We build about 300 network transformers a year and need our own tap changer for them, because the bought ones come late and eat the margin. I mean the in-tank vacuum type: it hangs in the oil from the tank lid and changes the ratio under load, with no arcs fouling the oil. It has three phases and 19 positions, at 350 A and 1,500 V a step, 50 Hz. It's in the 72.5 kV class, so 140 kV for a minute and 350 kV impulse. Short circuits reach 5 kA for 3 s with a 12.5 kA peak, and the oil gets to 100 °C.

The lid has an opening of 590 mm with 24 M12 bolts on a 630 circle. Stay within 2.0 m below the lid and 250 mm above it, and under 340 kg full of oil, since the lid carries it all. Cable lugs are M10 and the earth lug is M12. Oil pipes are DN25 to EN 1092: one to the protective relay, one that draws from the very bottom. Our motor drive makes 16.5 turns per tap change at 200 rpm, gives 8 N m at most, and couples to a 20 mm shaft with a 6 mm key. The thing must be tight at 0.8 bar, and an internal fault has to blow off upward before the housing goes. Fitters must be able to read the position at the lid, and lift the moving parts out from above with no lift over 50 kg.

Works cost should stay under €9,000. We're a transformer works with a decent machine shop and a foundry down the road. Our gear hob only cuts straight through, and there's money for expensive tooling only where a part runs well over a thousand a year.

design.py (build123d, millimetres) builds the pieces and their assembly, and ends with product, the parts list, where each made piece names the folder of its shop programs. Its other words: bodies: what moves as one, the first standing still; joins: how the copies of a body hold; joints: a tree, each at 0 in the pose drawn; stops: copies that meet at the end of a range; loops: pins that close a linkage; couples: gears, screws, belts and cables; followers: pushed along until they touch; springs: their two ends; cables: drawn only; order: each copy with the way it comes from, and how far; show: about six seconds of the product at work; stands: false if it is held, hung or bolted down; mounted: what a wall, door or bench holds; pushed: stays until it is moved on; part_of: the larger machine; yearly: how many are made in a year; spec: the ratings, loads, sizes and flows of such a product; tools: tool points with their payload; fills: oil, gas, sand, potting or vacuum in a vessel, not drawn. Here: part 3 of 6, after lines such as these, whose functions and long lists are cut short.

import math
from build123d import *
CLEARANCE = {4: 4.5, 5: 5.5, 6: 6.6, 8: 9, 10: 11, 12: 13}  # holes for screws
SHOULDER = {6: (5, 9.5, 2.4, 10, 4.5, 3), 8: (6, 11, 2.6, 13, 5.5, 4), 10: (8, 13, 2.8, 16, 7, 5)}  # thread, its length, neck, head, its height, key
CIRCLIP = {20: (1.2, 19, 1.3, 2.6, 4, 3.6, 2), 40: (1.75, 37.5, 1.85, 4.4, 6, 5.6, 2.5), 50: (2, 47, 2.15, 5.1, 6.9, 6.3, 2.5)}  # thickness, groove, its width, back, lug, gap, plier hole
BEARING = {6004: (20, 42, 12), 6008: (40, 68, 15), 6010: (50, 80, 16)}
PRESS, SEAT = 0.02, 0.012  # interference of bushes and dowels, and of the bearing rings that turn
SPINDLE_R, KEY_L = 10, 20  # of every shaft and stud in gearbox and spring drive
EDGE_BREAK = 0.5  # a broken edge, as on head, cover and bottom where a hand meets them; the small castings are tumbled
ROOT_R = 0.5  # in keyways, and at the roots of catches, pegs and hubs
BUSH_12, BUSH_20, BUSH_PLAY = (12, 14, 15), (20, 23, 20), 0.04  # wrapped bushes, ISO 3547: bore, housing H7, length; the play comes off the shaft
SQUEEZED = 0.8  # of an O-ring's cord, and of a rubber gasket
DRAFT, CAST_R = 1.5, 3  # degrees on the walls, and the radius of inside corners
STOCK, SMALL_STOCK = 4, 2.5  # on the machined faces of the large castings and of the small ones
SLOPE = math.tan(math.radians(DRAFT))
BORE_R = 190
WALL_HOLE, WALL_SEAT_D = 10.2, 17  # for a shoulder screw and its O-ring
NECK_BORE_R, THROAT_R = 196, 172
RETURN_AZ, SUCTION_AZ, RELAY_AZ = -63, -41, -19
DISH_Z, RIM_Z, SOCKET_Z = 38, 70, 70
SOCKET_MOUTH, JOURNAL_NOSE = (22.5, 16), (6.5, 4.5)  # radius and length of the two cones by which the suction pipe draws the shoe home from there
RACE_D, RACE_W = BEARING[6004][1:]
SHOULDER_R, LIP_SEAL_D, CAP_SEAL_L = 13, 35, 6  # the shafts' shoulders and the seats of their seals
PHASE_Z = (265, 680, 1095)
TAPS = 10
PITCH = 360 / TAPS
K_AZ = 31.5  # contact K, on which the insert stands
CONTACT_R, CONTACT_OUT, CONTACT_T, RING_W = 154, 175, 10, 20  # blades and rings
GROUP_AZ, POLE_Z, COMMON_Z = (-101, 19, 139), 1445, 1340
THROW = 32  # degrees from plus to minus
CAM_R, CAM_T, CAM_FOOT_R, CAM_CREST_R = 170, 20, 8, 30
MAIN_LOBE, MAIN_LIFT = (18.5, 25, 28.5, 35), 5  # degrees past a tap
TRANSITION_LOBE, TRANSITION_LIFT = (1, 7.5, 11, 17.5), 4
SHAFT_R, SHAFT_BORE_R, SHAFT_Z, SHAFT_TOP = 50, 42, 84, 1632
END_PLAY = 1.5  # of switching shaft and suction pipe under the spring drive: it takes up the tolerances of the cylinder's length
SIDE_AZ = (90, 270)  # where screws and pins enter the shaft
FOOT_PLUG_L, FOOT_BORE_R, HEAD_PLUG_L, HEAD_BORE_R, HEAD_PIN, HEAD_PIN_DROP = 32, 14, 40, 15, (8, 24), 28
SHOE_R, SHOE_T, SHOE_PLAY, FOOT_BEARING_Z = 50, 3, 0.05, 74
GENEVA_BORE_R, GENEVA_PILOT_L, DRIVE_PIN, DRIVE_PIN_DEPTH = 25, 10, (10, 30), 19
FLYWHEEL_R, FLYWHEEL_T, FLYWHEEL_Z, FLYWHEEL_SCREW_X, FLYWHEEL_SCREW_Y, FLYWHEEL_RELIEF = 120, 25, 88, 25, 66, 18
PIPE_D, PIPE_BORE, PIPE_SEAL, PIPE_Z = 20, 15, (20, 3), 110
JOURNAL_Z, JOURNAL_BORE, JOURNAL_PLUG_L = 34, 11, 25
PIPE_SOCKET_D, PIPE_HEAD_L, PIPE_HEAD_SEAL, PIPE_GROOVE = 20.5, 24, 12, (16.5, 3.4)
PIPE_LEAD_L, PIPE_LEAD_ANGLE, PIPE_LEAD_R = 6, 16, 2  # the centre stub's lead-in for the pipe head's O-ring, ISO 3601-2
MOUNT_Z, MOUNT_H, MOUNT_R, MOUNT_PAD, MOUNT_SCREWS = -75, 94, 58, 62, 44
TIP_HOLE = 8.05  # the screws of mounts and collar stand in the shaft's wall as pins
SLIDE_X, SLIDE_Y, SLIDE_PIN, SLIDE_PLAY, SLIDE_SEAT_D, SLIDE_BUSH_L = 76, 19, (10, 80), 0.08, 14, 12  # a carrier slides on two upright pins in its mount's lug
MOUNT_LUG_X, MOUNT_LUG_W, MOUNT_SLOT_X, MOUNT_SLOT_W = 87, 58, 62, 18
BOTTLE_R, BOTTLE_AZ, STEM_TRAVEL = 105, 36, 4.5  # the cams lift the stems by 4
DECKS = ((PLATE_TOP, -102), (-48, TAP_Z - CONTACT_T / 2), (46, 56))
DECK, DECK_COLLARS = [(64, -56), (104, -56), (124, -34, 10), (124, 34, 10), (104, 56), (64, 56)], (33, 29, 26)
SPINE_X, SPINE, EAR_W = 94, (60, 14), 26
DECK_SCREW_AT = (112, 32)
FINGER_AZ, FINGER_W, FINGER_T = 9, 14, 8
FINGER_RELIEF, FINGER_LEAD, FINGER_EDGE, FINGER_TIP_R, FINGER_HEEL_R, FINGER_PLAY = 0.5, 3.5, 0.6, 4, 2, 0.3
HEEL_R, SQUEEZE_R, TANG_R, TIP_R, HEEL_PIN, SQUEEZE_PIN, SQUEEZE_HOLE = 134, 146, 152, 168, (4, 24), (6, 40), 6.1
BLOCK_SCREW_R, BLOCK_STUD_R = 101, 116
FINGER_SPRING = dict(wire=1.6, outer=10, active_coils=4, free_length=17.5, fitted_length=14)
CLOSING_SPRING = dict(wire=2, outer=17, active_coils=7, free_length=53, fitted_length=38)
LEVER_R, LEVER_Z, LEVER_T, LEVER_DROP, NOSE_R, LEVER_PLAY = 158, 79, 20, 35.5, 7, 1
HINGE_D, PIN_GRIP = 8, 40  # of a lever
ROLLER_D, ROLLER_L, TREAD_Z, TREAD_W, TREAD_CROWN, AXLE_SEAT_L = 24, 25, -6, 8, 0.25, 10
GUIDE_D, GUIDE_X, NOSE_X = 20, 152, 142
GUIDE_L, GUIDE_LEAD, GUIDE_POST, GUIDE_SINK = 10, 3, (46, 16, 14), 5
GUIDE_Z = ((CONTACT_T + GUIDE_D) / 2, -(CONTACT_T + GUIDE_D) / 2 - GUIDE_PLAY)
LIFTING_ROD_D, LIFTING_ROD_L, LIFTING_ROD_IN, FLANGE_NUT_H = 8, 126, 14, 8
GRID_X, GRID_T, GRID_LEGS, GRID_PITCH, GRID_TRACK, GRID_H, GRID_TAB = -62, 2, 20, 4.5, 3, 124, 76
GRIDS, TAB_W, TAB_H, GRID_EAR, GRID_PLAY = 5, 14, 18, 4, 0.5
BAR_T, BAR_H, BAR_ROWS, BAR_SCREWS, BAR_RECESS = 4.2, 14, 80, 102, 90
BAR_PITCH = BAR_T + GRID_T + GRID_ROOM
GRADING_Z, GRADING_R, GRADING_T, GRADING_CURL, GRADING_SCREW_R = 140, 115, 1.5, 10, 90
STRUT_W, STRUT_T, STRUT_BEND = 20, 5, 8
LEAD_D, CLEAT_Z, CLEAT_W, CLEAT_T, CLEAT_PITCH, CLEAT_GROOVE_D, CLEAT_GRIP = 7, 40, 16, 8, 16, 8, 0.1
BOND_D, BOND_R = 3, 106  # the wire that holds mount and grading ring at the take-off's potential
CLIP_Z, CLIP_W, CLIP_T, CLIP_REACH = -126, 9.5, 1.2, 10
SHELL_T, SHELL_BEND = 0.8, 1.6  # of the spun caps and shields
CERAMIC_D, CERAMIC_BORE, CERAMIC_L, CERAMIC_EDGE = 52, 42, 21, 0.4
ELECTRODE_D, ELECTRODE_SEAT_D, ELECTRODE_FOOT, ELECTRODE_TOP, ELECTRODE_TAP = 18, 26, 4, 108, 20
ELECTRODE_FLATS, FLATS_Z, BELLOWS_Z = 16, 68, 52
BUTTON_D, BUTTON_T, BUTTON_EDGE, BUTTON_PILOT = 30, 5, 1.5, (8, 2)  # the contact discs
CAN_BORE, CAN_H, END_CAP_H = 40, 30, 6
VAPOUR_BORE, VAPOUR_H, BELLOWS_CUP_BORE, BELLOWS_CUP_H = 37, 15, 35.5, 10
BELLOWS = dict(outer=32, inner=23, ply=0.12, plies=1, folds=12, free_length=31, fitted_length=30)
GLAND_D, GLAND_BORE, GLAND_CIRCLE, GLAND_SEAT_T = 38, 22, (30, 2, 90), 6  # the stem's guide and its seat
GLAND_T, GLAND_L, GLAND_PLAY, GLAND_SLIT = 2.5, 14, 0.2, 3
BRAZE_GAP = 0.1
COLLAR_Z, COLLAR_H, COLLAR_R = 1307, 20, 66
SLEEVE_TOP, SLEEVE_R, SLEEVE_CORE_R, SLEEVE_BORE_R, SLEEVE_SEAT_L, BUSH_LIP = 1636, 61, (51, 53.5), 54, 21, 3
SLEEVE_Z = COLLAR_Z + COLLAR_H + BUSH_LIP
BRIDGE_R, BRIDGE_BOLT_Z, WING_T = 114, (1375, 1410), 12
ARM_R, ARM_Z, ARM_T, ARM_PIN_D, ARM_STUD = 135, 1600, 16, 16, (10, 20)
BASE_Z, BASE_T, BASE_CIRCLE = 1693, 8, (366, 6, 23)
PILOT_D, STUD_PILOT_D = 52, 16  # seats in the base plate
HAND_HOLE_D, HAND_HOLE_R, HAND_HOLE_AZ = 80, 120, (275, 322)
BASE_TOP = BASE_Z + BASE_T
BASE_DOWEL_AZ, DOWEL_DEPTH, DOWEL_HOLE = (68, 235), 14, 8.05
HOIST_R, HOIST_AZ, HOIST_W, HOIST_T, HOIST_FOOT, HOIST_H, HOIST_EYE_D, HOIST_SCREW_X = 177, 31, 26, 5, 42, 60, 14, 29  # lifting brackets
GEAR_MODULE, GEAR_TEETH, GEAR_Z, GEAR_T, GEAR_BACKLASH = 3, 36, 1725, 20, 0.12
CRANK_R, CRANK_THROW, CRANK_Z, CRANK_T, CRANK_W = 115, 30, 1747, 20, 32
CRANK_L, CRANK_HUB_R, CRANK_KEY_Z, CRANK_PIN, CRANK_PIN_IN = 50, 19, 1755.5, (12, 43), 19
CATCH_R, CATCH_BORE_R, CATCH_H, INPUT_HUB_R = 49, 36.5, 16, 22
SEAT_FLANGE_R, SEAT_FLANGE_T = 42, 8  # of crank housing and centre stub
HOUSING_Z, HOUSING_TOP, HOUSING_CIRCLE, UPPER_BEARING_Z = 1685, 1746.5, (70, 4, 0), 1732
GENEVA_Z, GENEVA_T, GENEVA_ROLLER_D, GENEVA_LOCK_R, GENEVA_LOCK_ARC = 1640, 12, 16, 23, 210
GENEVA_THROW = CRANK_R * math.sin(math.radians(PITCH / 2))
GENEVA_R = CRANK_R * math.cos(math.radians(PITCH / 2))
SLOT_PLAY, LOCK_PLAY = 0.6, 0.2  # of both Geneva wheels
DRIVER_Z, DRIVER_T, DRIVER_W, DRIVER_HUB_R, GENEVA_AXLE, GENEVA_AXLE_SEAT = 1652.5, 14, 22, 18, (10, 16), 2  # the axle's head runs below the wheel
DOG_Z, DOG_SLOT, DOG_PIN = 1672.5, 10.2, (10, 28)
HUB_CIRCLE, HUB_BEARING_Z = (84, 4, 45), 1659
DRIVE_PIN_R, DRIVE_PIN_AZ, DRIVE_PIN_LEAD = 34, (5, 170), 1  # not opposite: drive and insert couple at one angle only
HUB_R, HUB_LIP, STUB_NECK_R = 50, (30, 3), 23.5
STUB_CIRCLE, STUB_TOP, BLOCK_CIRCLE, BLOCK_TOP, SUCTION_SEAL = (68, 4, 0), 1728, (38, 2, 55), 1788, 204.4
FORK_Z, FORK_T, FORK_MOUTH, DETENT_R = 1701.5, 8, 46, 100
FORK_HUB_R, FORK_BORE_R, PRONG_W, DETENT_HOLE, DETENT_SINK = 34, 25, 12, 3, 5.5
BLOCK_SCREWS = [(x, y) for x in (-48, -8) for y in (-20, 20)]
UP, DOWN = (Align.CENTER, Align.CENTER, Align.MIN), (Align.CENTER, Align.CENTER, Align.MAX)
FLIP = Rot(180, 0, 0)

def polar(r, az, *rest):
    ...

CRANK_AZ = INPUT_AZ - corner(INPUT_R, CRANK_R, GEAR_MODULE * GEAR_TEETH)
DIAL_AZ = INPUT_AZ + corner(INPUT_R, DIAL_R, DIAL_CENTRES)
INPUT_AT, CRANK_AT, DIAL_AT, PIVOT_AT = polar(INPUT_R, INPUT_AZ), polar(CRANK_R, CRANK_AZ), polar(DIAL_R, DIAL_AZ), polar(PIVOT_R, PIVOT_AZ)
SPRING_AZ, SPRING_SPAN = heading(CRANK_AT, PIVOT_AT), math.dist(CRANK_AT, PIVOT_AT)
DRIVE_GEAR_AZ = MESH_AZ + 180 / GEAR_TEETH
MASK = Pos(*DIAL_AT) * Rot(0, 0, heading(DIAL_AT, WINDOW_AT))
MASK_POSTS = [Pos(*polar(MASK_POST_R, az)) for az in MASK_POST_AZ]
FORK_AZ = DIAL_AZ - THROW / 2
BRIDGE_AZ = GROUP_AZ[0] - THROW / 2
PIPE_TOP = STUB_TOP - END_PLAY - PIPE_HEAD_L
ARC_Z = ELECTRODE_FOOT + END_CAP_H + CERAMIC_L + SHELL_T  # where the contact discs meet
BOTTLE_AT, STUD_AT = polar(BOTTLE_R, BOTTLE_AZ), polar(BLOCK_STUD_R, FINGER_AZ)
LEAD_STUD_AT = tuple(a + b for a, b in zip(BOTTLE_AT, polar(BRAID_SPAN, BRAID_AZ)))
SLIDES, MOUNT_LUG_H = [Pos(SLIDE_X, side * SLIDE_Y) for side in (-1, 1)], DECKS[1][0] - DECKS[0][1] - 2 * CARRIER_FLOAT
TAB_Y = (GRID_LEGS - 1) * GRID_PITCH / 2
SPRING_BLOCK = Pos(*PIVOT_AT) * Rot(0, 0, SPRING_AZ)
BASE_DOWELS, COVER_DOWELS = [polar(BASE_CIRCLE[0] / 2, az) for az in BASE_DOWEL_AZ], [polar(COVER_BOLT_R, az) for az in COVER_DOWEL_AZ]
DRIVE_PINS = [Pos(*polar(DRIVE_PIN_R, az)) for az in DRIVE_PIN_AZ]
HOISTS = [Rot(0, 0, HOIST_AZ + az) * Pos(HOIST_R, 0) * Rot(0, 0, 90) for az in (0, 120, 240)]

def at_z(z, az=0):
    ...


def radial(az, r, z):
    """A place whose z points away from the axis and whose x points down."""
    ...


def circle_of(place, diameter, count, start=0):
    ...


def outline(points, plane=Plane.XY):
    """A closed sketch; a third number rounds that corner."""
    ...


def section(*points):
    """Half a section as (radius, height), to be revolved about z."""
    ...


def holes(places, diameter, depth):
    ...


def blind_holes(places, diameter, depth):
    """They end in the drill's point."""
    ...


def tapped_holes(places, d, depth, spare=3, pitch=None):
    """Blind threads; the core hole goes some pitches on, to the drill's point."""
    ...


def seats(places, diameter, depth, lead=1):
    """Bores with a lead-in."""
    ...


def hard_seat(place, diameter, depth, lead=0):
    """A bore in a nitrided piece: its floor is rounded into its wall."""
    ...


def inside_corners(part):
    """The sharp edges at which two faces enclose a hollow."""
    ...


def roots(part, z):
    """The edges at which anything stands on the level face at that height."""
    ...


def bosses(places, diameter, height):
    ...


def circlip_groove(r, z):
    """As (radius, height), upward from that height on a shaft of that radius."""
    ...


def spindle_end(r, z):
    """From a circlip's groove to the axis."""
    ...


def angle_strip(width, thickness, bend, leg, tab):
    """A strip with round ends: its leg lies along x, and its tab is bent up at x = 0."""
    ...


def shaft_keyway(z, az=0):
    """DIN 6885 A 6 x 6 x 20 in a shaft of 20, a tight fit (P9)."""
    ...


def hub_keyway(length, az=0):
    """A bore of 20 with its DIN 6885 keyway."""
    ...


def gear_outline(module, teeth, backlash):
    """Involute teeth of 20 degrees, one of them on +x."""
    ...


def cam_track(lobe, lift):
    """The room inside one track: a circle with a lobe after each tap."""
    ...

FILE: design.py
def make_cam_ring():
    with BuildPart() as p:
        Cylinder(BORE_R - 0.1, CAM_T, rotation=(0, 0, PITCH / 2))
        extrude(cam_track(MAIN_LOBE, MAIN_LIFT), -CAM_T, mode=Mode.SUBTRACT)
        extrude(cam_track(TRANSITION_LOBE, TRANSITION_LIFT), CAM_T, mode=Mode.SUBTRACT)
        holes([radial(k * PITCH, BORE_R, 0) for k in range(TAPS)], 8, 16)
        holes([radial(k * PITCH, BORE_R, 0) for k in range(TAPS)], 6.8, BORE_R - CAM_R + 2)  # drilled through between the tracks, so that no air stays behind the screw
        blind_holes([radial(k * PITCH, BORE_R, 0) for k in range(TAPS)], WALL_HOLE, 2)
    return p.part


# ---- Switching insert

def make_switching_shaft():
    with BuildPart() as p:
        Cylinder(SHAFT_R, SHAFT_TOP - SHAFT_Z, align=UP, rotation=(0, 0, 45))
        Cylinder(SHAFT_BORE_R, SHAFT_TOP - SHAFT_Z, align=UP, rotation=(0, 0, 45), mode=Mode.SUBTRACT)
        holes([radial(az, SHAFT_R, z + MOUNT_Z + k * MOUNT_SCREWS / 2 - SHAFT_Z) for z in PHASE_Z for az in SIDE_AZ for k in (-1, 1)], TIP_HOLE, 10)
        for z, d in ((COLLAR_Z + COLLAR_H / 2, TIP_HOLE), (SHAFT_TOP - HEAD_PIN_DROP, HEAD_PIN[0])):
            holes([radial(az, SHAFT_R, z - SHAFT_Z) for az in SIDE_AZ], d, 10)
    return p.part


def make_shaft_foot():
    (_, race, width), shoulder = BEARING[6008], HUB_LIP[0]
    lip, fit, plug = FOOT_BEARING_Z - SHAFT_Z, (race - SEAT) / 2, SHAFT_BORE_R - 0.1
    seat = lip + width
    outside = [(SHAFT_R, lip, 1), (SHAFT_R, 0), (plug, 0), (plug, FOOT_PLUG_L - 2), (plug - 1, FOOT_PLUG_L)]
    funnel = [(SHAFT_BORE_R - 4, FOOT_PLUG_L), (FOOT_BORE_R, seat + 4), (FOOT_BORE_R, seat + 2)]  # leads guide bar and suction pipe into the shoe
    with BuildPart() as p:
        revolve(section(*outside, *funnel, (shoulder, seat + 2), (shoulder, seat), (fit, seat), (fit, lip + 1), (fit + 0.6, lip)), Axis.Z)
    return p.part


def make_foot_shoe():
    """It carries the insert's lower bearing. Its sole slides down the bottom's ribs and over the boss, and the pipe's journal holds it on the axis."""
    (bore, _, width), seat, hole = BEARING[6008], FOOT_BEARING_Z - SOCKET_Z, (PIPE_D + SHOE_PLAY) / 2
    fit, top = (bore + SEAT) / 2, seat + width
    outside = [(SHOE_R, 0, 1), (SHOE_R, SHOE_T), (STUB_NECK_R, SHOE_T), (STUB_NECK_R, seat), (fit, seat), (fit, top - 1), (fit - 0.6, top)]
    with BuildPart() as p:
        revolve(section((hole, 0), *outside, (FOOT_BORE_R + 0.5, top), (hole, top - 6)), Axis.Z)
    return p.part


def make_shaft_head():
    top, plug, pilot = GENEVA_Z - END_PLAY - SHAFT_TOP, SHAFT_BORE_R - 0.1, GENEVA_BORE_R - 0.05
    tip, hollow = top + GENEVA_PILOT_L, SHAFT_R - HEAD_PIN[1] - 2
    outside = [(plug - 1, -HEAD_PLUG_L), (plug, 2 - HEAD_PLUG_L), (plug, 0), (SHAFT_R - 0.5, 0), (SHAFT_R - 0.5, top), (pilot, top), (pilot, tip - 2), (GENEVA_BORE_R - 2, tip)]
    with BuildPart() as p:
        revolve(section(*outside, (HEAD_BORE_R, tip), (HEAD_BORE_R, -HEAD_PLUG_L / 4), (hollow, -HEAD_PLUG_L / 2), (hollow, -HEAD_PLUG_L)), Axis.Z)
        blind_holes([at_z(top) * pin for pin in DRIVE_PINS], DRIVE_PIN[0] - PRESS, DRIVE_PIN_DEPTH - END_PLAY)
        holes([radial(az, SHAFT_R, -HEAD_PIN_DROP) for az in SIDE_AZ], HEAD_PIN[0] - PRESS, HEAD_PIN[1] + 4)
    return p.part


def make_flywheel_half():
    with BuildPart() as p:
        with BuildSketch():
            Circle(FLYWHEEL_R)
            Circle(SHAFT_R, mode=Mode.SUBTRACT)
            RectangleRounded(2 * FLYWHEEL_RELIEF, 2 * SHAFT_R + 4, 3, mode=Mode.SUBTRACT)  # so that the split doesn't pinch the shaft
            with Locations((1, 0)):
                Rectangle(FLYWHEEL_R - 8, 2 * FLYWHEEL_R, align=(Align.MIN, Align.CENTER), mode=Mode.INTERSECT)
        extrude(amount=FLYWHEEL_T)
        seat = Pos(FLYWHEEL_SCREW_X, FLYWHEEL_SCREW_Y, FLYWHEEL_T / 2)
        holes([seat * Rot(0, 90, 0)], CLEARANCE[10], FLYWHEEL_SCREW_X)
        holes([seat * Rot(0, -90, 0)], 18, 90)
        tapped_holes([Pos(1, -FLYWHEEL_SCREW_Y, FLYWHEEL_T / 2) * Rot(0, -90, 0)], 10, 18)
    return p.part


def make_suction_pipe():
    with BuildPart() as p:
        Cylinder(PIPE_D / 2, PIPE_TOP - PIPE_Z, align=UP)
        Hole(PIPE_BORE / 2)
    return p.part


def make_pipe_journal():
    top, r, plug = PIPE_Z - JOURNAL_Z, PIPE_D / 2 - 0.01, PIPE_BORE / 2 - 0.05
    tip, bore = top + JOURNAL_PLUG_L, JOURNAL_BORE / 2
    with BuildPart() as p:
        revolve(section((bore, 0), (JOURNAL_NOSE[0], 0), (r, JOURNAL_NOSE[1]), (r, top), (plug, top), (plug, tip - 1.5), (plug - 0.75, tip), (bore, tip)), Axis.Z)
    return p.part


def make_pipe_head():
    """Its O-ring seals in the centre stub, so that the pipe draws no air as the oil sinks."""
    r, plug, bore = PIPE_SOCKET_D / 2 - 0.1, PIPE_BORE / 2 - 0.05, JOURNAL_BORE / 2
    floor = PIPE_GROOVE[0] / 2
    near, far = (PIPE_HEAD_SEAL + side * PIPE_GROOVE[1] / 2 for side in (-1, 1))
    with BuildPart() as p:
        revolve(section((bore, -JOURNAL_PLUG_L), (plug - 0.75, -JOURNAL_PLUG_L), (plug, 1.5 - JOURNAL_PLUG_L), (plug, 0), (r, 0), (r, near), (floor, near), (floor, far), (r, far),
                        (r, PIPE_HEAD_L - 3), (r - 1, PIPE_HEAD_L), (bore, PIPE_HEAD_L)), Axis.Z)
    return p.part


def mount_core():
    """It leaves a lead-in at each end of the bore."""
    r, end = SHAFT_R - SMALL_STOCK, MOUNT_H / 2
    half = [(r, end - 5), (r + 7, end + 2), (r + 7, end + 25), (0, end + 25)]
    with BuildPart() as p:
        revolve(section(*[(x, -z) for x, z in half[::-1]], *half), Axis.Z)
    return p.part


def mount_casting():
    """It parts at y = 0; the bore is cored."""
    edge, pad, back = BAR_SCREWS / 2 + 6, MOUNT_PAD + SMALL_STOCK, GRID_X - SMALL_STOCK
    wedge = lambda z, half: outline([(-pad, z - half), (0, z - half - SLOPE * pad), (pad, z - half), (pad, z + half), (0, z + half + SLOPE * pad), (-pad, z + half)], Plane.YZ)
    with BuildPart() as wings:  # for the resistor
        for row in (-1, 1):
            extrude(wedge(row * BAR_ROWS / 2, BAR_H / 2 - 1), 80, both=True)
            root = row * ((BAR_ROWS - BAR_H) / 2 + 1)
            revolve(section((MOUNT_R - 0.5, root - 7 * row), (MOUNT_R + 1, root - 2 * row, 4), (MOUNT_R + 8, root), (MOUNT_R - 0.5, root)), Axis.Z)
        extrude(outline([(back, -edge, 2), (-12, -edge + 2), (-12, edge - 2), (back, edge, 2), (back - SLOPE * edge, 0)]), MOUNT_H, both=True, mode=Mode.INTERSECT)
    with BuildPart() as p:
        with BuildSketch():
            Circle(MOUNT_R)
            add(outline([(-10, -pad), (10, -pad), (14, 0), (10, pad), (-10, pad), (-14, 0)]))
            fillet([v for v in vertices() if MOUNT_R - 3 < abs(v.Y) < MOUNT_R], CAST_R)
        extrude(amount=MOUNT_H, both=True)
        extrude(wedge(0, MOUNT_H / 2 - 1), 80, both=True, mode=Mode.INTERSECT)
        with BuildSketch(Plane.XZ):  # lug for the carrier
            RectangleRounded(MOUNT_LUG_X, MOUNT_LUG_H + 2 * SMALL_STOCK, 2, align=(Align.MIN, Align.CENTER))
        extrude(amount=MOUNT_LUG_W / 2, both=True, taper=DRAFT)
        fillet(inside_corners(p.part), CAST_R)
        add(wings.part)
    return p.part


def make_mount():
    casting, cored = mount_casting(), mount_core()
    with BuildPart() as p:
        add(casting)
        add(cored, mode=Mode.SUBTRACT)
        with Locations((GRID_X, 0)):
            Box(200, 2 * MOUNT_PAD, 2 * MOUNT_H, align=(Align.MIN, Align.CENTER, Align.CENTER), mode=Mode.INTERSECT)
        with Locations((MOUNT_SLOT_X, 0)):  # room for the carrier's spine
            Box(MOUNT_LUG_X, MOUNT_SLOT_W, MOUNT_H, align=(Align.MIN, Align.CENTER, Align.CENTER), mode=Mode.SUBTRACT)
        with Locations(*[(MOUNT_SLOT_X, 0, side * (MOUNT_LUG_H + STOCK) / 2) for side in (-1, 1)]):  # stops for its decks
            Box(MOUNT_LUG_X, 2 * MOUNT_R, STOCK, align=(Align.MIN, Align.CENTER, Align.CENTER), mode=Mode.SUBTRACT)
        Hole(SHAFT_R + 0.03)
        holes([radial(az, MOUNT_PAD, k * MOUNT_SCREWS / 2) for az in SIDE_AZ for k in (-1, 1)], 8, 14)
        holes([slide * at_z(MOUNT_LUG_H / 2) for slide in SLIDES], SLIDE_PIN[0] - PRESS, MOUNT_LUG_H)
        tapped_holes([Pos(GRID_X, j * BAR_SCREWS / 2, k * BAR_ROWS / 2) * Rot(0, -90, 0) for j in (-1, 1) for k in (-1, 1)], 5, 13)
    return p.part


def contact_carrier_casting():
    (low, _), (middle, shelf), (roof, top) = DECKS
    sides = [Rot(0, 0, side * BOTTLE_AZ) for side in (-1, 1)]
    with BuildPart() as cheeks:  # the bearing of one lever
        extrude(outline([(120, roof), (LEVER_R - 14, roof), (LEVER_R + 10, LEVER_Z - 12, 10), (LEVER_R + 10, LEVER_Z + 11, 9), (LEVER_R - 12, LEVER_Z + 11, 9), (120, top)], Plane.XZ), PIN_GRIP / 2, both=True)
        extrude(outline([(110, top), (LEVER_R - 18, top), (LEVER_R - 18, roof), (180, roof), (180, 100), (110, 100)], Plane.XZ), LEVER_T / 2 + 0.2, both=True, mode=Mode.SUBTRACT)
    with BuildPart() as p:
        for (z0, z1), collar in zip(DECKS, DECK_COLLARS):
            with BuildSketch(Plane.XY.offset(z0)):
                add(outline(DECK))
                with Locations(*[side * Pos(BOTTLE_R, 0) for side in sides]):
                    Circle(collar)
            extrude(amount=z1 - z0)
        with Locations((SPINE_X, 0, low)):
            Box(*SPINE, top - low, align=UP)
        with BuildSketch(Plane.XY.offset(middle)):  # ear for the resistor's lead
            SlotCenterPoint(tuple((a + b) / 2 for a, b in zip(BOTTLE_AT, LEAD_STUD_AT)), LEAD_STUD_AT, EAR_W)
        extrude(amount=shelf - middle)
        with Locations(*sides):
            add(cheeks.part)
        holes([side * Pos(BOTTLE_R, 0, shelf) for side in sides], CAN_BORE + 2 * SHELL_T + 0.9, shelf - middle)
        holes([side * Pos(BOTTLE_R, 0, middle) for side in sides], CERAMIC_D + 1, middle - low)
        holes([side * Pos(BOTTLE_R, 0, top) for side in sides], 8.5, top - roof)
        holes([polar(BLOCK_SCREW_R, side * FINGER_AZ, shelf) for side in (-1, 1)], CLEARANCE[6], shelf - low)  # the key comes up through the lowest deck
        holes([polar(BLOCK_STUD_R, side * FINGER_AZ, shelf) for side in (-1, 1)], CLEARANCE[8], shelf - low)
        holes([(*LEAD_STUD_AT, shelf)], CLEARANCE[8], shelf - middle)
        holes([Pos(DECK_SCREW_AT[0], side * DECK_SCREW_AT[1], low) * FLIP for side in (-1, 1)], CLEARANCE[6], 20)
    return p.part


def make_contact_carrier():
    casting, ((low, _), (_, shelf), _) = contact_carrier_casting(), DECKS
    with BuildPart() as p:
        add(casting)
        holes([Rot(0, 0, side * BOTTLE_AZ) * Pos(LEVER_R, -PIN_GRIP / 2, LEVER_Z) * Rot(90, 0, 0) for side in (-1, 1)], HINGE_D, PIN_GRIP)
        holes([slide * at_z(shelf) for slide in SLIDES], SLIDE_SEAT_D, shelf - low)
    return p.part


def make_carrier_bush():
    """A carrier's four are bonded in on a gauge with the mount's two pins, which sets them in line."""
    with BuildPart() as p:
        Cylinder(SLIDE_SEAT_D / 2 - 0.05, SLIDE_BUSH_L, align=UP)
        chamfer(p.edges().group_by(Axis.Z)[-1], 0.5)
        Hole((SLIDE_PIN[0] + SLIDE_PLAY) / 2)
    return p.part


def make_takeoff_plate():
    x, y = BOTTLE_AT
    tang = lambda r, side: tuple((Rot(0, 0, -FINGER_AZ) * Pos(r, side * FINGER_W / 2)).position)[:2]
    with BuildPart() as p:
        extrude(outline([(x - 16, -y - 14, 10), (x + 12, -y - 14, 10), (122, -36, 10), (*tang(124, -1), 4), tang(TANG_R, -1), tang(TANG_R, 1), (*tang(122, 1), 2), (122, -7, 2), (NOSE_X, -7), (NOSE_X, 7),
                         (122, 7, 4), (122, 36, 10), (x + 12, y + 14, 10), (x - 16, y + 14, 10), (x - 16, y - 10, 10), (96, 28, 20), (96, -28, 20), (x - 16, 10 - y, 10)]), -CONTACT_T)
        holes([(x, y), (x, -y)], CLEARANCE[8], CONTACT_T)
        holes([(DECK_SCREW_AT[0], side * DECK_SCREW_AT[1]) for side in (-1, 1)], 6, CONTACT_T)
        holes([polar(HEEL_R, -FINGER_AZ)], HEEL_PIN[0] - PRESS, CONTACT_T)
        holes([polar(SQUEEZE_R, -FINGER_AZ)], SQUEEZE_HOLE, CONTACT_T)
        holes([(BOND_R, 0)], 5, CONTACT_T)
        tapped_holes([radial(0, NOSE_X, -CONTACT_T / 2)], 5, 13)
    return p.part


def make_finger_block():
    with BuildPart() as p:
        extrude(outline([(BLOCK_SCREW_R - 7, -FINGER_W / 2), (TANG_R, -FINGER_W / 2), (TANG_R, FINGER_W / 2), (BLOCK_SCREW_R - 7, FINGER_W / 2)]), CONTACT_T / 2, both=True)
        for r, d in ((BLOCK_SCREW_R, 6), (BLOCK_STUD_R, 8), (HEEL_R, HEEL_PIN[0] - PRESS), (SQUEEZE_R, SQUEEZE_HOLE)):
            holes([(r, 0, CONTACT_T / 2)], d, CONTACT_T)
    return p.part


def make_finger():
    """Two pins through the tang keep it from swivelling. It rocks on its heel; between contacts its belly lands on the tang's end, beyond the spring."""
    tip = TIP_R - HEEL_R
    with BuildPart() as p:
        extrude(outline([(-6, 0), (3, 0), (3, FINGER_RELIEF), (tip - 10, FINGER_RELIEF), (tip - 10, 0), (tip - FINGER_LEAD, 0), (tip, FINGER_LEAD),
                         (tip, FINGER_T, FINGER_TIP_R), (-6, FINGER_T, FINGER_HEEL_R)], Plane.XZ), FINGER_W / 2, both=True)
        for y in (-FINGER_W / 2, FINGER_W / 2):  # the edges that meet the ramps are bevelled
            extrude(outline([(y, 0), (y, FINGER_EDGE), (y - math.copysign(FINGER_EDGE, y), 0)], Plane.YZ), tip, both=True, mode=Mode.SUBTRACT)
        holes([at_z(FINGER_T)], HEEL_PIN[0] + FINGER_PLAY, FINGER_T)
        holes([(SQUEEZE_R - HEEL_R, 0, FINGER_T)], SQUEEZE_PIN[0] + FINGER_PLAY, FINGER_T)
    return p.part


def coil(wire, outer, fitted_length, **_):
    with BuildPart() as p:
        Cylinder(outer / 2, fitted_length, align=UP)
        Hole(outer / 2 - wire)
    return p.part


def make_finger_spring():
    return coil(**FINGER_SPRING)


def make_closing_spring():
    return coil(**CLOSING_SPRING)


def make_lifting_rod():
    with BuildPart() as p:
        bosses([at_z(-LIFTING_ROD_IN)], LIFTING_ROD_D, LIFTING_ROD_L)
        chamfer(p.edges().filter_by(GeomType.CIRCLE), 0.8)
    return p.part


def make_lever():
    reach = LEVER_R - BOTTLE_R
    with BuildPart() as p:
        with BuildSketch(Plane.XZ):
            add(outline([(-reach, 4), (-reach, -6), (-8, -11, 6), (-8, -LEVER_DROP), (8, -LEVER_DROP), (10, 10, 9)]))
            with Locations((-reach, 0)):
                Circle(NOSE_R)
            fillet([v for v in vertices() if -reach + 1 < v.X < NOSE_R - reach], 6)
        extrude(amount=LEVER_T / 2, both=True)
        with BuildSketch(Plane.XY.offset(-10)):
            with Locations((-reach - 8, 0)):
                SlotCenterToCenter(20, 9)
        extrude(amount=20, mode=Mode.SUBTRACT)
        holes([Pos(0, -LEVER_T / 2) * Rot(90, 0, 0)], HINGE_D + 0.1, LEVER_T)
        holes([at_z(-LEVER_DROP) * FLIP], HINGE_D, AXLE_SEAT_L)  # the axle's shoulder takes the bending, not its thread
        tapped_holes([at_z(AXLE_SEAT_L - LEVER_DROP) * FLIP], 6, 14)
    return p.part


def make_cam_roller():
    """Its crowned wheel sits off the middle: one way up it runs on the lower track, the other way on the upper, over the carrier's whole float."""
    half, r = ROLLER_L / 2 - 0.1, ROLLER_D / 2
    edge, low, high = r - TREAD_CROWN, TREAD_Z - TREAD_W / 2, TREAD_Z + TREAD_W / 2
    with BuildPart() as p:
        with BuildSketch(Plane.XZ):
            with BuildLine():
                Polyline((edge, high), (6, high), (6, half), (4.05, half), (4.05, -half), (6, -half), (6, low), (edge, low))
                ThreePointArc((edge, low), (r, TREAD_Z), (edge, high))
            make_face()
        revolve(axis=Axis.Z)
    return p.part


def make_roller_post():
    with BuildPart() as p:
        Box(*GUIDE_POST, align=DOWN)
        with Locations((0, 0, NOSE_X - GUIDE_X)):
            Box(CONTACT_T + 0.05, 20, 10, align=DOWN, mode=Mode.SUBTRACT)
        CounterBoreHole(CLEARANCE[5] / 2, 5, GUIDE_SINK)
        holes([(-z, 0) for z in GUIDE_Z], 5, GUIDE_POST[2])
    return p.part


def make_guide_roller():
    with BuildPart() as p:
        bosses([at_z(0.1)], GUIDE_D, GUIDE_L - 0.2)
        chamfer(p.edges().filter_by(GeomType.CIRCLE), GUIDE_LEAD)
        Hole(3.05)
    return p.part


def make_resistor_grid():
    """A meander of 2.5 m, 0.45 ohm. Its four ears lie between the ends of the spacer bars."""
    slot, edge = GRID_PITCH - GRID_TRACK, TAB_Y + GRID_TRACK / 2
    with BuildPart() as p:
        with BuildSketch():
            Rectangle(2 * edge, GRID_H)
            with Locations(*[((k + 0.5) * GRID_PITCH - TAB_Y, -GRID_TRACK if k % 2 else GRID_TRACK) for k in range(GRID_LEGS - 1)]):
                Rectangle(slot, GRID_H, mode=Mode.SUBTRACT)
            with Locations((-TAB_Y, GRID_H / 2), (TAB_Y, GRID_H / 2)):
                Rectangle(GRID_TRACK, 14)
            with GridLocations(2 * edge + GRID_EAR, BAR_ROWS - BAR_H - GRID_TRACK - GRID_PLAY, 2, 2):
                Rectangle(GRID_EAR, GRID_TRACK)
            with Locations((-TAB_Y, GRID_TAB), (TAB_Y, GRID_TAB)):
                RectangleRounded(TAB_W, TAB_H, 3)
                Circle(CLEARANCE[6] / 2, mode=Mode.SUBTRACT)
        extrude(amount=GRID_T)
    return p.part


def make_grid_link():
    with BuildPart() as p:
        Cylinder(TAB_W / 2, BAR_PITCH - GRID_T, align=UP)
        Hole(CLEARANCE[6] / 2)
    return p.part


def make_spacer_bar():
    """The bars bear on each other round their screws; a grid lies free in each recess."""
    with BuildPart() as p:
        with BuildSketch():
            RectangleRounded(BAR_SCREWS + 12, BAR_H, 3)
        extrude(amount=BAR_PITCH)
        half = BAR_RECESS / 2
        extrude(outline([(-half, BAR_PITCH), (-half, BAR_T, ROOT_R), (half, BAR_T, ROOT_R), (half, BAR_PITCH)], Plane.XZ), BAR_H, both=True, mode=Mode.SUBTRACT)
        holes([(side * BAR_SCREWS / 2, 0, BAR_PITCH) for side in (-1, 1)], 6, BAR_PITCH)
    return p.part


def make_grading_ring():
    """Its rolled rim screens the levers and rods below it from the next phase."""
    centre = (GRADING_R - GRADING_CURL, GRADING_T - GRADING_CURL)
    with BuildPart() as p:
        with BuildSketch(Plane.XZ):
            with Locations(centre):
                Circle(GRADING_CURL)
                Circle(GRADING_CURL - GRADING_T, mode=Mode.SUBTRACT)
                Rectangle(GRADING_CURL, 2 * GRADING_CURL, align=(Align.MAX, Align.CENTER), mode=Mode.SUBTRACT)
            with Locations((centre[0], 0)):
                Rectangle(centre[0] - SHAFT_R - 2, GRADING_T, align=(Align.MAX, Align.MIN))  # air escapes round the shaft
        revolve(axis=Axis.Z)
        holes([polar(GRADING_SCREW_R, az, GRADING_T) for az in SIDE_AZ], CLEARANCE[6], GRADING_T)
    return p.part


def make_ring_strut():
    reach = GRADING_SCREW_R - MOUNT_PAD
    with BuildPart() as p:
        angle_strip(STRUT_W, STRUT_T, STRUT_BEND, GRADING_Z - CLIP_Z + STRUT_W / 2, reach + STRUT_W / 2)
        holes([(GRADING_Z - MOUNT_Z + k * MOUNT_SCREWS / 2, 0, STRUT_T) for k in (-1, 1)], CLEARANCE[8], STRUT_T)
        holes([(GRADING_Z - z, 0, STRUT_T) for z in (CLEAT_Z, CLIP_Z)], 5, STRUT_T)
        holes([radial(0, STRUT_T, reach)], 5, STRUT_T)
    return p.part

def make_lead_cleat():
    """Two of these, face to face, grip both resistor leads."""
    axis = CLEAT_T + (CLEAT_GROOVE_D - LEAD_D) / 2 + CLEAT_GRIP
    with BuildPart() as p:
        Box(4 * CLEAT_PITCH, CLEAT_W, CLEAT_T, align=UP)
        holes([(side * 1.5 * CLEAT_PITCH, 0, CLEAT_T) for side in (-1, 1)], CLEARANCE[5], CLEAT_T)
        holes([Pos(side * CLEAT_PITCH / 2, -CLEAT_W / 2, axis) * Rot(90, 0, 0) for side in (-1, 1)], CLEAT_GROOVE_D, CLEAT_W)
    return p.part


# ---- Vacuum interrupter

def cup(hole, bore, height, flanged=True):
    """Spun from a disc with a centre hole; its flange is brazed to the end of a ceramic ring."""
    inner, outer, wide = bore / 2, bore / 2 + SHELL_T, SHELL_BEND + SHELL_T
    flange = [(outer, height - SHELL_T, SHELL_BEND), (CERAMIC_D / 2, height - SHELL_T), (CERAMIC_D / 2, height), (inner, height, wide)]
    rim = flange if flanged else [(outer, height), (inner, height)]
    with BuildPart() as p:
        revolve(section((hole / 2, 0), (outer, 0, wide), *rim, (inner, SHELL_T, SHELL_BEND), (hole / 2, SHELL_T)), Axis.Z)
    return p.part


def make_end_cap():
    return cup(ELECTRODE_D + BRAZE_GAP, CAN_BORE, END_CAP_H)


def make_bellows_can():
    return cup(GLAND_BORE + 0.5, CAN_BORE, CAN_H)


def make_vapour_shield():
    """Two of these, flange to flange, keep the arc's metal off the ceramic."""
    return cup(ELECTRODE_D + 6, VAPOUR_BORE, VAPOUR_H)


def make_bellows_shield():
    return cup(ELECTRODE_D + BRAZE_GAP, BELLOWS_CUP_BORE, BELLOWS_CUP_H, flanged=False)


def ceramic_blank(stock):
    """With stock for grinding on both ends."""
    with BuildPart() as p:
        bosses([at_z(-stock)], CERAMIC_D, CERAMIC_L + 2 * stock)
        Hole(CERAMIC_BORE / 2)
        chamfer(p.edges().filter_by(GeomType.CIRCLE), CERAMIC_EDGE + stock)
    return p.part


def make_ceramic_ring():
    return ceramic_blank(0)


def make_bellows():
    return ring(BELLOWS["inner"], BELLOWS["outer"], BELLOWS["fitted_length"])


def make_contact_disc():
    """Its face lies on z = 0."""
    with BuildPart() as p:
        Cylinder(BUTTON_D / 2, BUTTON_T, align=UP)
        fillet(p.edges().group_by(Axis.Z)[0], BUTTON_EDGE)
        holes([at_z(BUTTON_T)], *BUTTON_PILOT)
    return p.part


def electrode_tip(side):
    """From the axis to the stem's flank: the pilot and the shoulder that carry a contact disc."""
    r, back = (BUTTON_PILOT[0] - BRAZE_GAP) / 2, ARC_Z + side * BUTTON_T
    end = back - side * (BUTTON_PILOT[1] - BRAZE_GAP)
    return [(0, end), (r, end), (r, back), (ELECTRODE_D / 2, back)]


def make_fixed_stem():
    with BuildPart() as p:
        revolve(section(*electrode_tip(-1), (ELECTRODE_D / 2, ELECTRODE_FOOT), (ELECTRODE_SEAT_D / 2, ELECTRODE_FOOT), (ELECTRODE_SEAT_D / 2, 0), (0, 0)), Axis.Z)
        tapped_holes([FLIP], 8, ELECTRODE_TAP)
    return p.part


def make_moving_stem():
    r, collar = ELECTRODE_D / 2, ELECTRODE_SEAT_D / 2
    with BuildPart() as p:
        revolve(section(*electrode_tip(1), (r, BELLOWS_Z - 2), (collar, BELLOWS_Z - 2), (collar, BELLOWS_Z), (r, BELLOWS_Z), (r, ELECTRODE_TOP - 0.5), (r - 0.5, ELECTRODE_TOP), (0, ELECTRODE_TOP)), Axis.Z)
        with Locations(*[at_z(FLATS_Z, az) * Pos(ELECTRODE_FLATS / 2, 0) for az in SIDE_AZ]):  # for the guide, and for a spanner
            Box(r, ELECTRODE_D, ELECTRODE_TOP, align=(Align.MIN, Align.CENTER, Align.MIN), mode=Mode.SUBTRACT)
        tapped_holes([at_z(ELECTRODE_TOP)], 8, ELECTRODE_TAP)
    return p.part


def make_guide_seat():
    with BuildPart() as p:
        Cylinder(GLAND_D / 2, GLAND_SEAT_T, align=UP)
        seats([at_z(GLAND_SEAT_T)], GLAND_BORE, GLAND_SEAT_T)
        holes(circle_of(at_z(GLAND_SEAT_T), *GLAND_CIRCLE), 4, GLAND_SEAT_T)
    return p.part


def make_guide_sleeve():
    """Its flats keep the stem from twisting the bellows. It is slit, and its screws sit in open notches: it has no knit line, and can't pinch the stem as it swells."""
    r = GLAND_BORE / 2 - 0.05
    lead_in = [(r - 0.2 - EDGE_BREAK, -GLAND_L), (r - 0.2, EDGE_BREAK - GLAND_L)]
    rim = [(GLAND_D / 2, GLAND_T - EDGE_BREAK), (GLAND_D / 2 - EDGE_BREAK, GLAND_T)]
    with BuildPart() as p:
        revolve(section((0, -GLAND_L), *lead_in, (r, 0, 0.8), (GLAND_D / 2, 0), *rim, (0, GLAND_T)), Axis.Z)
        with BuildSketch(Plane.XY.offset(GLAND_T)):
            Circle((ELECTRODE_D + GLAND_PLAY) / 2)
            Rectangle(GLAND_D, ELECTRODE_FLATS + GLAND_PLAY, mode=Mode.INTERSECT)
            Rectangle(GLAND_D, GLAND_SLIT, align=(Align.MAX, Align.CENTER))
        extrude(amount=-GLAND_L - GLAND_T, taper=-0.6, mode=Mode.SUBTRACT)
        with BuildSketch():
            with PolarLocations(GLAND_D / 2, GLAND_CIRCLE[1], GLAND_CIRCLE[2]):
                SlotCenterToCenter(GLAND_D - GLAND_CIRCLE[0], CLEARANCE[4])
        extrude(amount=GLAND_T, mode=Mode.SUBTRACT)
    return p.part


# ---- Change-over selector

def make_shaft_collar():
    with BuildPart() as p:
        Cylinder(COLLAR_R, COLLAR_H, align=UP)
        Hole(SHAFT_R + 0.1)
        holes([radial(az, COLLAR_R, COLLAR_H / 2) for az in SIDE_AZ], 8, 18)
    return p.part


def selector_carrier_casting():
    low, high = (z - SLEEVE_Z for z in BRIDGE_BOLT_Z)
    with BuildPart() as wing:
        extrude(outline([(52, low - 40), (BRIDGE_R + 11, low - 14, 8), (BRIDGE_R + 11, high + 14, 8), (52, high + 55)], Plane.XZ.offset(-FINGER_W / 2)), -WING_T)
    arm = at_z(ARM_Z - SLEEVE_Z, FORK_AZ + 180 - BRIDGE_AZ)
    with BuildPart() as p:
        Cylinder(SLEEVE_R, SLEEVE_TOP - SLEEVE_Z, align=UP)
        with PolarLocations(0, 3):
            add(wing.part)
        extrude(outline([(30, -48), (ARM_R + 17, -14, 12), (ARM_R + 17, 14, 12), (30, 48)], Plane(arm)), ARM_T)
        Cone(*SLEEVE_CORE_R, SLEEVE_TOP - SLEEVE_Z, align=UP, mode=Mode.SUBTRACT)  # the core draws upward
        seats([arm * Pos(ARM_R, 0, ARM_T)], ARM_PIN_D + 0.25, ARM_T, 2)
    return p.part


def make_selector_carrier():
    casting = selector_carrier_casting()
    with BuildPart() as p:
        add(casting)
        holes([FLIP, at_z(SLEEVE_TOP - SLEEVE_Z)], 2 * SLEEVE_BORE_R, SLEEVE_SEAT_L)
        holes([wing * Pos(0, FINGER_W / 2, z - SLEEVE_Z) * Rot(90, 0, 0) for wing in circle_of(Pos(), 2 * BRIDGE_R, 3) for z in BRIDGE_BOLT_Z], CLEARANCE[8], WING_T)
    return p.part


def make_selector_bush():
    with BuildPart() as p:
        revolve(section((SHAFT_R + 0.2, -BUSH_LIP), (SLEEVE_R, -BUSH_LIP), (SLEEVE_R, 0), (SLEEVE_BORE_R - 0.05, 0), (SLEEVE_BORE_R - 0.05, 18), (SLEEVE_BORE_R - 0.7, 20), (SHAFT_R + 0.2, 20)), Axis.Z)
    return p.part


def make_bridge():
    rise, half = POLE_Z - COMMON_Z, CONTACT_T / 2
    with BuildPart() as p:
        extrude(outline([(BRIDGE_R - 10, -half, 8), (TANG_R, -half), (TANG_R, half), (BRIDGE_R + 8, half, 5.5), (BRIDGE_R + 8, rise - half, 5.5), (TANG_R, rise - half), (TANG_R, rise + half), (BRIDGE_R - 10, rise + half, 8)], Plane.XZ), FINGER_W / 2, both=True)
        for r, d in ((HEEL_R, HEEL_PIN[0] - PRESS), (SQUEEZE_R, SQUEEZE_HOLE)):
            holes([(r, 0, half), (r, 0, rise + half)], d, CONTACT_T)
        holes([Pos(BRIDGE_R, -FINGER_W / 2, z - COMMON_Z) * Rot(90, 0, 0) for z in BRIDGE_BOLT_Z], 8, FINGER_W)
    return p.part


# ---- Spring drive

def make_base_plate():
    back = DIAL_AZ + 180
    with BuildPart() as p:
        with BuildSketch():
            Circle(NECK_BORE_R - 0.2)
            with BuildLine(mode=Mode.PRIVATE) as swing:
                CenterArc((0, 0), ARM_R, back - THROW / 2 + 0.2, THROW - 0.4)
            SlotArc(swing.line.edge(), ARM_PIN_D + 1, mode=Mode.SUBTRACT)  # its ends stop the change-over selector
            with Locations(*[polar(HAND_HOLE_R, az) for az in HAND_HOLE_AZ]):
                Circle(HAND_HOLE_D / 2, mode=Mode.SUBTRACT)  # oil ways and hand holes
        extrude(amount=-BASE_T)
        holes([(0, 0), CRANK_AT], PILOT_D, BASE_T)
        holes([INPUT_AT, DIAL_AT], STUD_PILOT_D, BASE_T)
        holes(circle_of(Pos(), *BASE_CIRCLE), CLEARANCE[8], BASE_T)
        holes(circle_of(Pos(), *STUB_CIRCLE) + circle_of(Pos(*CRANK_AT), *HOUSING_CIRCLE) + [MASK * post for post in MASK_POSTS], 6, BASE_T)
        holes([SPRING_BLOCK * Pos(*at) for at in BLOCK_SCREWS] + [place * Pos(HOIST_SCREW_X, 0) for place in HOISTS], 8, BASE_T)
        holes(BASE_DOWELS, DOWEL_HOLE, BASE_T)  # the drive goes in at one angle only
        with Locations(*[polar(DETENT_R, back + side * THROW / 2) for side in (-1, 1)]):
            CounterSinkHole(DETENT_HOLE / 2, DETENT_SINK / 2, counter_sink_angle=90)  # detents
    return p.part


def make_lifting_bracket():
    with BuildPart() as p:
        angle_strip(HOIST_W, HOIST_T, HOIST_T, HOIST_FOOT, HOIST_H)
        holes([(HOIST_SCREW_X, 0, HOIST_T)], CLEARANCE[8], HOIST_T)
        holes([radial(0, HOIST_T, HOIST_H - HOIST_W / 2)], HOIST_EYE_D, HOIST_T)
    return p.part


def make_centre_stub():
    """It carries the Geneva wheel's bearing under the base plate and the selector fork above it; the suction pipe ends in it."""
    end, bearing, top, fork = (z - BASE_Z for z in (GENEVA_Z + GENEVA_T + 1, HUB_BEARING_Z, STUB_TOP, FORK_Z))
    bore, _, width = BEARING[6008]
    r, pilot, journal, clip = bore / 2, PILOT_D / 2 - 0.02, FORK_BORE_R - 0.03, fork + FORK_T + 0.1
    pipe, gland, floor = PIPE_SOCKET_D / 2, PIPE_D / 2 + PIPE_SEAL[1] + 0.8, top - SQUEEZED * PIPE_SEAL[1]
    below = [(r - 1, end), (r, end + 1), *circlip_groove(r, bearing - CIRCLIP[bore][2]), (r, bearing + width), (STUB_NECK_R, bearing + width)]
    flange = [(STUB_NECK_R, -SEAT_FLANGE_T), (SEAT_FLANGE_R, -SEAT_FLANGE_T), (SEAT_FLANGE_R, 0), (pilot, 0), (pilot, fork)]
    above = [(journal, fork), *circlip_groove(journal, clip), (journal, clip + 7), (STUB_NECK_R, clip + 9), (STUB_NECK_R, top)]
    lead_in = [(pipe, end + PIPE_LEAD_L, PIPE_LEAD_R), (pipe + PIPE_LEAD_L * math.tan(math.radians(PIPE_LEAD_ANGLE)), end)]
    with BuildPart() as p:
        revolve(section(*below, *flange, *above, (gland, top), (gland, floor), (pipe, floor), *lead_in), Axis.Z)
        holes(circle_of(Pos(), *STUB_CIRCLE), CLEARANCE[6], SEAT_FLANGE_T)
        holes(circle_of(at_z(top, SUCTION_AZ), *BLOCK_CIRCLE), 5, 12)
    return p.part


def make_geneva_hub():
    (_, outside, width), (lip_r, lip_t) = BEARING[6008], HUB_LIP
    seat, fit = HUB_BEARING_Z + width - GENEVA_Z - GENEVA_T, (outside - SEAT) / 2
    top = seat + lip_t
    with BuildPart() as p:
        revolve(section((fit, 0), (HUB_R, 0), (HUB_R, top), (lip_r, top), (lip_r, seat), (fit, seat)), Axis.Z)
        holes(circle_of(at_z(top), *HUB_CIRCLE), 6, top)
    return p.part


def geneva_outline(radius, centres, throw, pin, lock):
    """Ten slots, and between them the arcs that the driver locks; one arc lies on +x."""
    with BuildSketch() as flat:
        Circle(radius)
        with PolarLocations(centres, TAPS):
            Circle(lock + LOCK_PLAY, mode=Mode.SUBTRACT)
        with PolarLocations(centres, TAPS, PITCH / 2):
            SlotCenterToCenter(2 * throw + 1, pin + SLOT_PLAY, mode=Mode.SUBTRACT)
    return flat.sketch


def make_geneva_wheel():
    turned = K_AZ - CRANK_AZ
    with BuildPart() as p:
        extrude(geneva_outline(math.hypot(GENEVA_R, GENEVA_ROLLER_D / 2), CRANK_R, GENEVA_THROW, GENEVA_ROLLER_D, GENEVA_LOCK_R), GENEVA_T)
        Hole(GENEVA_BORE_R)
        seats([at_z(0, turned) * pin * FLIP for pin in DRIVE_PINS], DRIVE_PIN[0] + 0.1, GENEVA_T, DRIVE_PIN_LEAD)
        with Locations(*circle_of(at_z(0, turned) * FLIP, *HUB_CIRCLE)):
            CounterSinkHole(CLEARANCE[6] / 2, 1.12 * 6, counter_sink_angle=90)
    return p.part


def make_geneva_driver():
    top = HOUSING_Z - 3.2 - DRIVER_Z
    with BuildPart() as p:
        with BuildSketch():
            Circle(GENEVA_LOCK_R)
            with Locations((GENEVA_THROW / 2, 0)):
                SlotCenterToCenter(GENEVA_THROW, DRIVER_W)
            fillet([v for v in vertices() if 0 < v.X < GENEVA_LOCK_R], 10)
        extrude(amount=DRIVER_T)
        Cylinder(DRIVER_HUB_R, top, align=UP)
        with BuildSketch():  # locking arc, cut back where the wheel's horns pass
            Circle(GENEVA_LOCK_R)
            add(outline([(0, 0), *[polar(2 * GENEVA_LOCK_R, side * (180 - GENEVA_LOCK_ARC / 2)) for side in (-1, 0, 1)]]), mode=Mode.SUBTRACT)
        extrude(amount=-GENEVA_T)
        Hole(SPINDLE_R + 0.03)
        with Locations((-DOG_PIN[0] / 2, 0, DOG_Z - DRIVER_Z)):  # the dog has a quarter turn of play each way
            Box(30, 40, DOG_SLOT, align=(Align.MIN, Align.CENTER, Align.CENTER), mode=Mode.SUBTRACT)
        holes([(GENEVA_THROW, 0, DRIVER_T)], SHOULDER[GENEVA_AXLE[0]][0], DRIVER_T)
        holes([Pos(GENEVA_THROW, 0) * FLIP], GENEVA_AXLE[0], GENEVA_AXLE_SEAT)
    return p.part


def make_geneva_roller():
    with BuildPart() as p:
        bosses([at_z(0.1)], GENEVA_ROLLER_D, GENEVA_AXLE[1] - GENEVA_AXLE_SEAT - 0.2)
        Hole(GENEVA_AXLE[0] / 2 + 0.025)
    return p.part


def make_crank_housing():
    """The crank shaft's two bearings sit in it, and the drive gear's bearing on it."""
    end, gear, top, upper = (z - BASE_TOP for z in (HOUSING_Z, GEAR_Z, HOUSING_TOP, UPPER_BEARING_Z))
    bore, _, width = BEARING[6010]
    r, race, pilot = bore / 2, RACE_D / 2, PILOT_D / 2 - 0.02
    outside = [(r, end), (pilot, end + 1), (pilot, 0), (SEAT_FLANGE_R, 0), (SEAT_FLANGE_R, SEAT_FLANGE_T), (r + 3, SEAT_FLANGE_T), (r + 3, gear), (r, gear),
               *circlip_groove(r, gear + width), (r, top - 1), (r - 0.6, top)]
    inside = [(race + 0.6, top), (race, top - 1), (race, upper), (race - 3, upper), (race - 3, end + RACE_W), (race, end + RACE_W), (race, end + 1), (race + 0.6, end)]
    with BuildPart() as p:
        revolve(section(*outside, *inside), Axis.Z)
        holes(circle_of(at_z(SEAT_FLANGE_T), *HOUSING_CIRCLE), CLEARANCE[6], SEAT_FLANGE_T)
    return p.part


def make_crank_shaft():
    r, fit = SPINDLE_R, SPINDLE_R + SEAT / 2
    end, seat, clip = (z - HOUSING_Z for z in (DRIVER_Z + 1, UPPER_BEARING_Z + RACE_W, CRANK_Z + CRANK_T))
    with BuildPart() as p:
        revolve(section((0, end), (r - 1, end), (r, end + 1), (r, -3), (SHOULDER_R, -3), (SHOULDER_R, 0), (fit, 0), (fit, seat), (r, seat + 1), *spindle_end(r, clip)), Axis.Z)
        shaft_keyway(CRANK_KEY_Z - HOUSING_Z, 90)
        holes([radial(CRANK_AZ - SPRING_AZ, r, DOG_Z - HOUSING_Z)], DOG_PIN[0] - PRESS, 2 * r)
    return p.part


def make_crank():
    half = CRANK_W / 2
    with BuildPart() as p:
        with BuildSketch():
            Circle(CRANK_HUB_R)
            add(outline([(0, -half), (CRANK_L, -half, 3), (CRANK_L, half, 3), (0, half)]))
            fillet([v for v in vertices() if 0 < v.X < CRANK_HUB_R], 10)
        extrude(amount=CRANK_T)
        bosses([FLIP], 2 * SHOULDER_R + 1, CRANK_Z - UPPER_BEARING_Z - RACE_W)
        fillet(roots(p.part, 0), ROOT_R)
        hub_keyway(CRANK_T, 90)
        holes([(CRANK_THROW, 0, CRANK_T)], CRANK_PIN[0] - PRESS, CRANK_T)
    return p.part


def make_crank_pin():
    """Hardened and ground: one end is pressed into the crank, and the other runs in the rod head's bush."""
    (d, length), r = CRANK_PIN, (BUSH_12[0] - BUSH_PLAY) / 2
    with BuildPart() as p:
        revolve(section((0, 0), (d / 2 - 0.5, 0), (d / 2, 1), (d / 2, CRANK_PIN_IN), (r, CRANK_PIN_IN + 1), (r, length - 1), (r - 0.5, length), (0, length)), Axis.Z)
    return p.part


def make_drive_gear():
    with BuildPart() as p:
        extrude(gear_outline(GEAR_MODULE, GEAR_TEETH, GEAR_BACKLASH), GEAR_T)
        with BuildSketch(Plane(at_z(GEAR_T, SPRING_AZ - DRIVE_GEAR_AZ))):  # the ends of this arc are the two catches
            Circle(CATCH_R)
            with Locations((-CRANK_W / 2 - 0.1, 0)):
                Rectangle(100, 100, align=(Align.MAX, Align.CENTER), mode=Mode.INTERSECT)
        extrude(amount=CATCH_H)
        fillet(roots(p.part, GEAR_T), ROOT_R)
        Hole(CATCH_BORE_R)
        hard_seat(FLIP, BEARING[6010][1] - SEAT, BEARING[6010][2], 1)
    return p.part
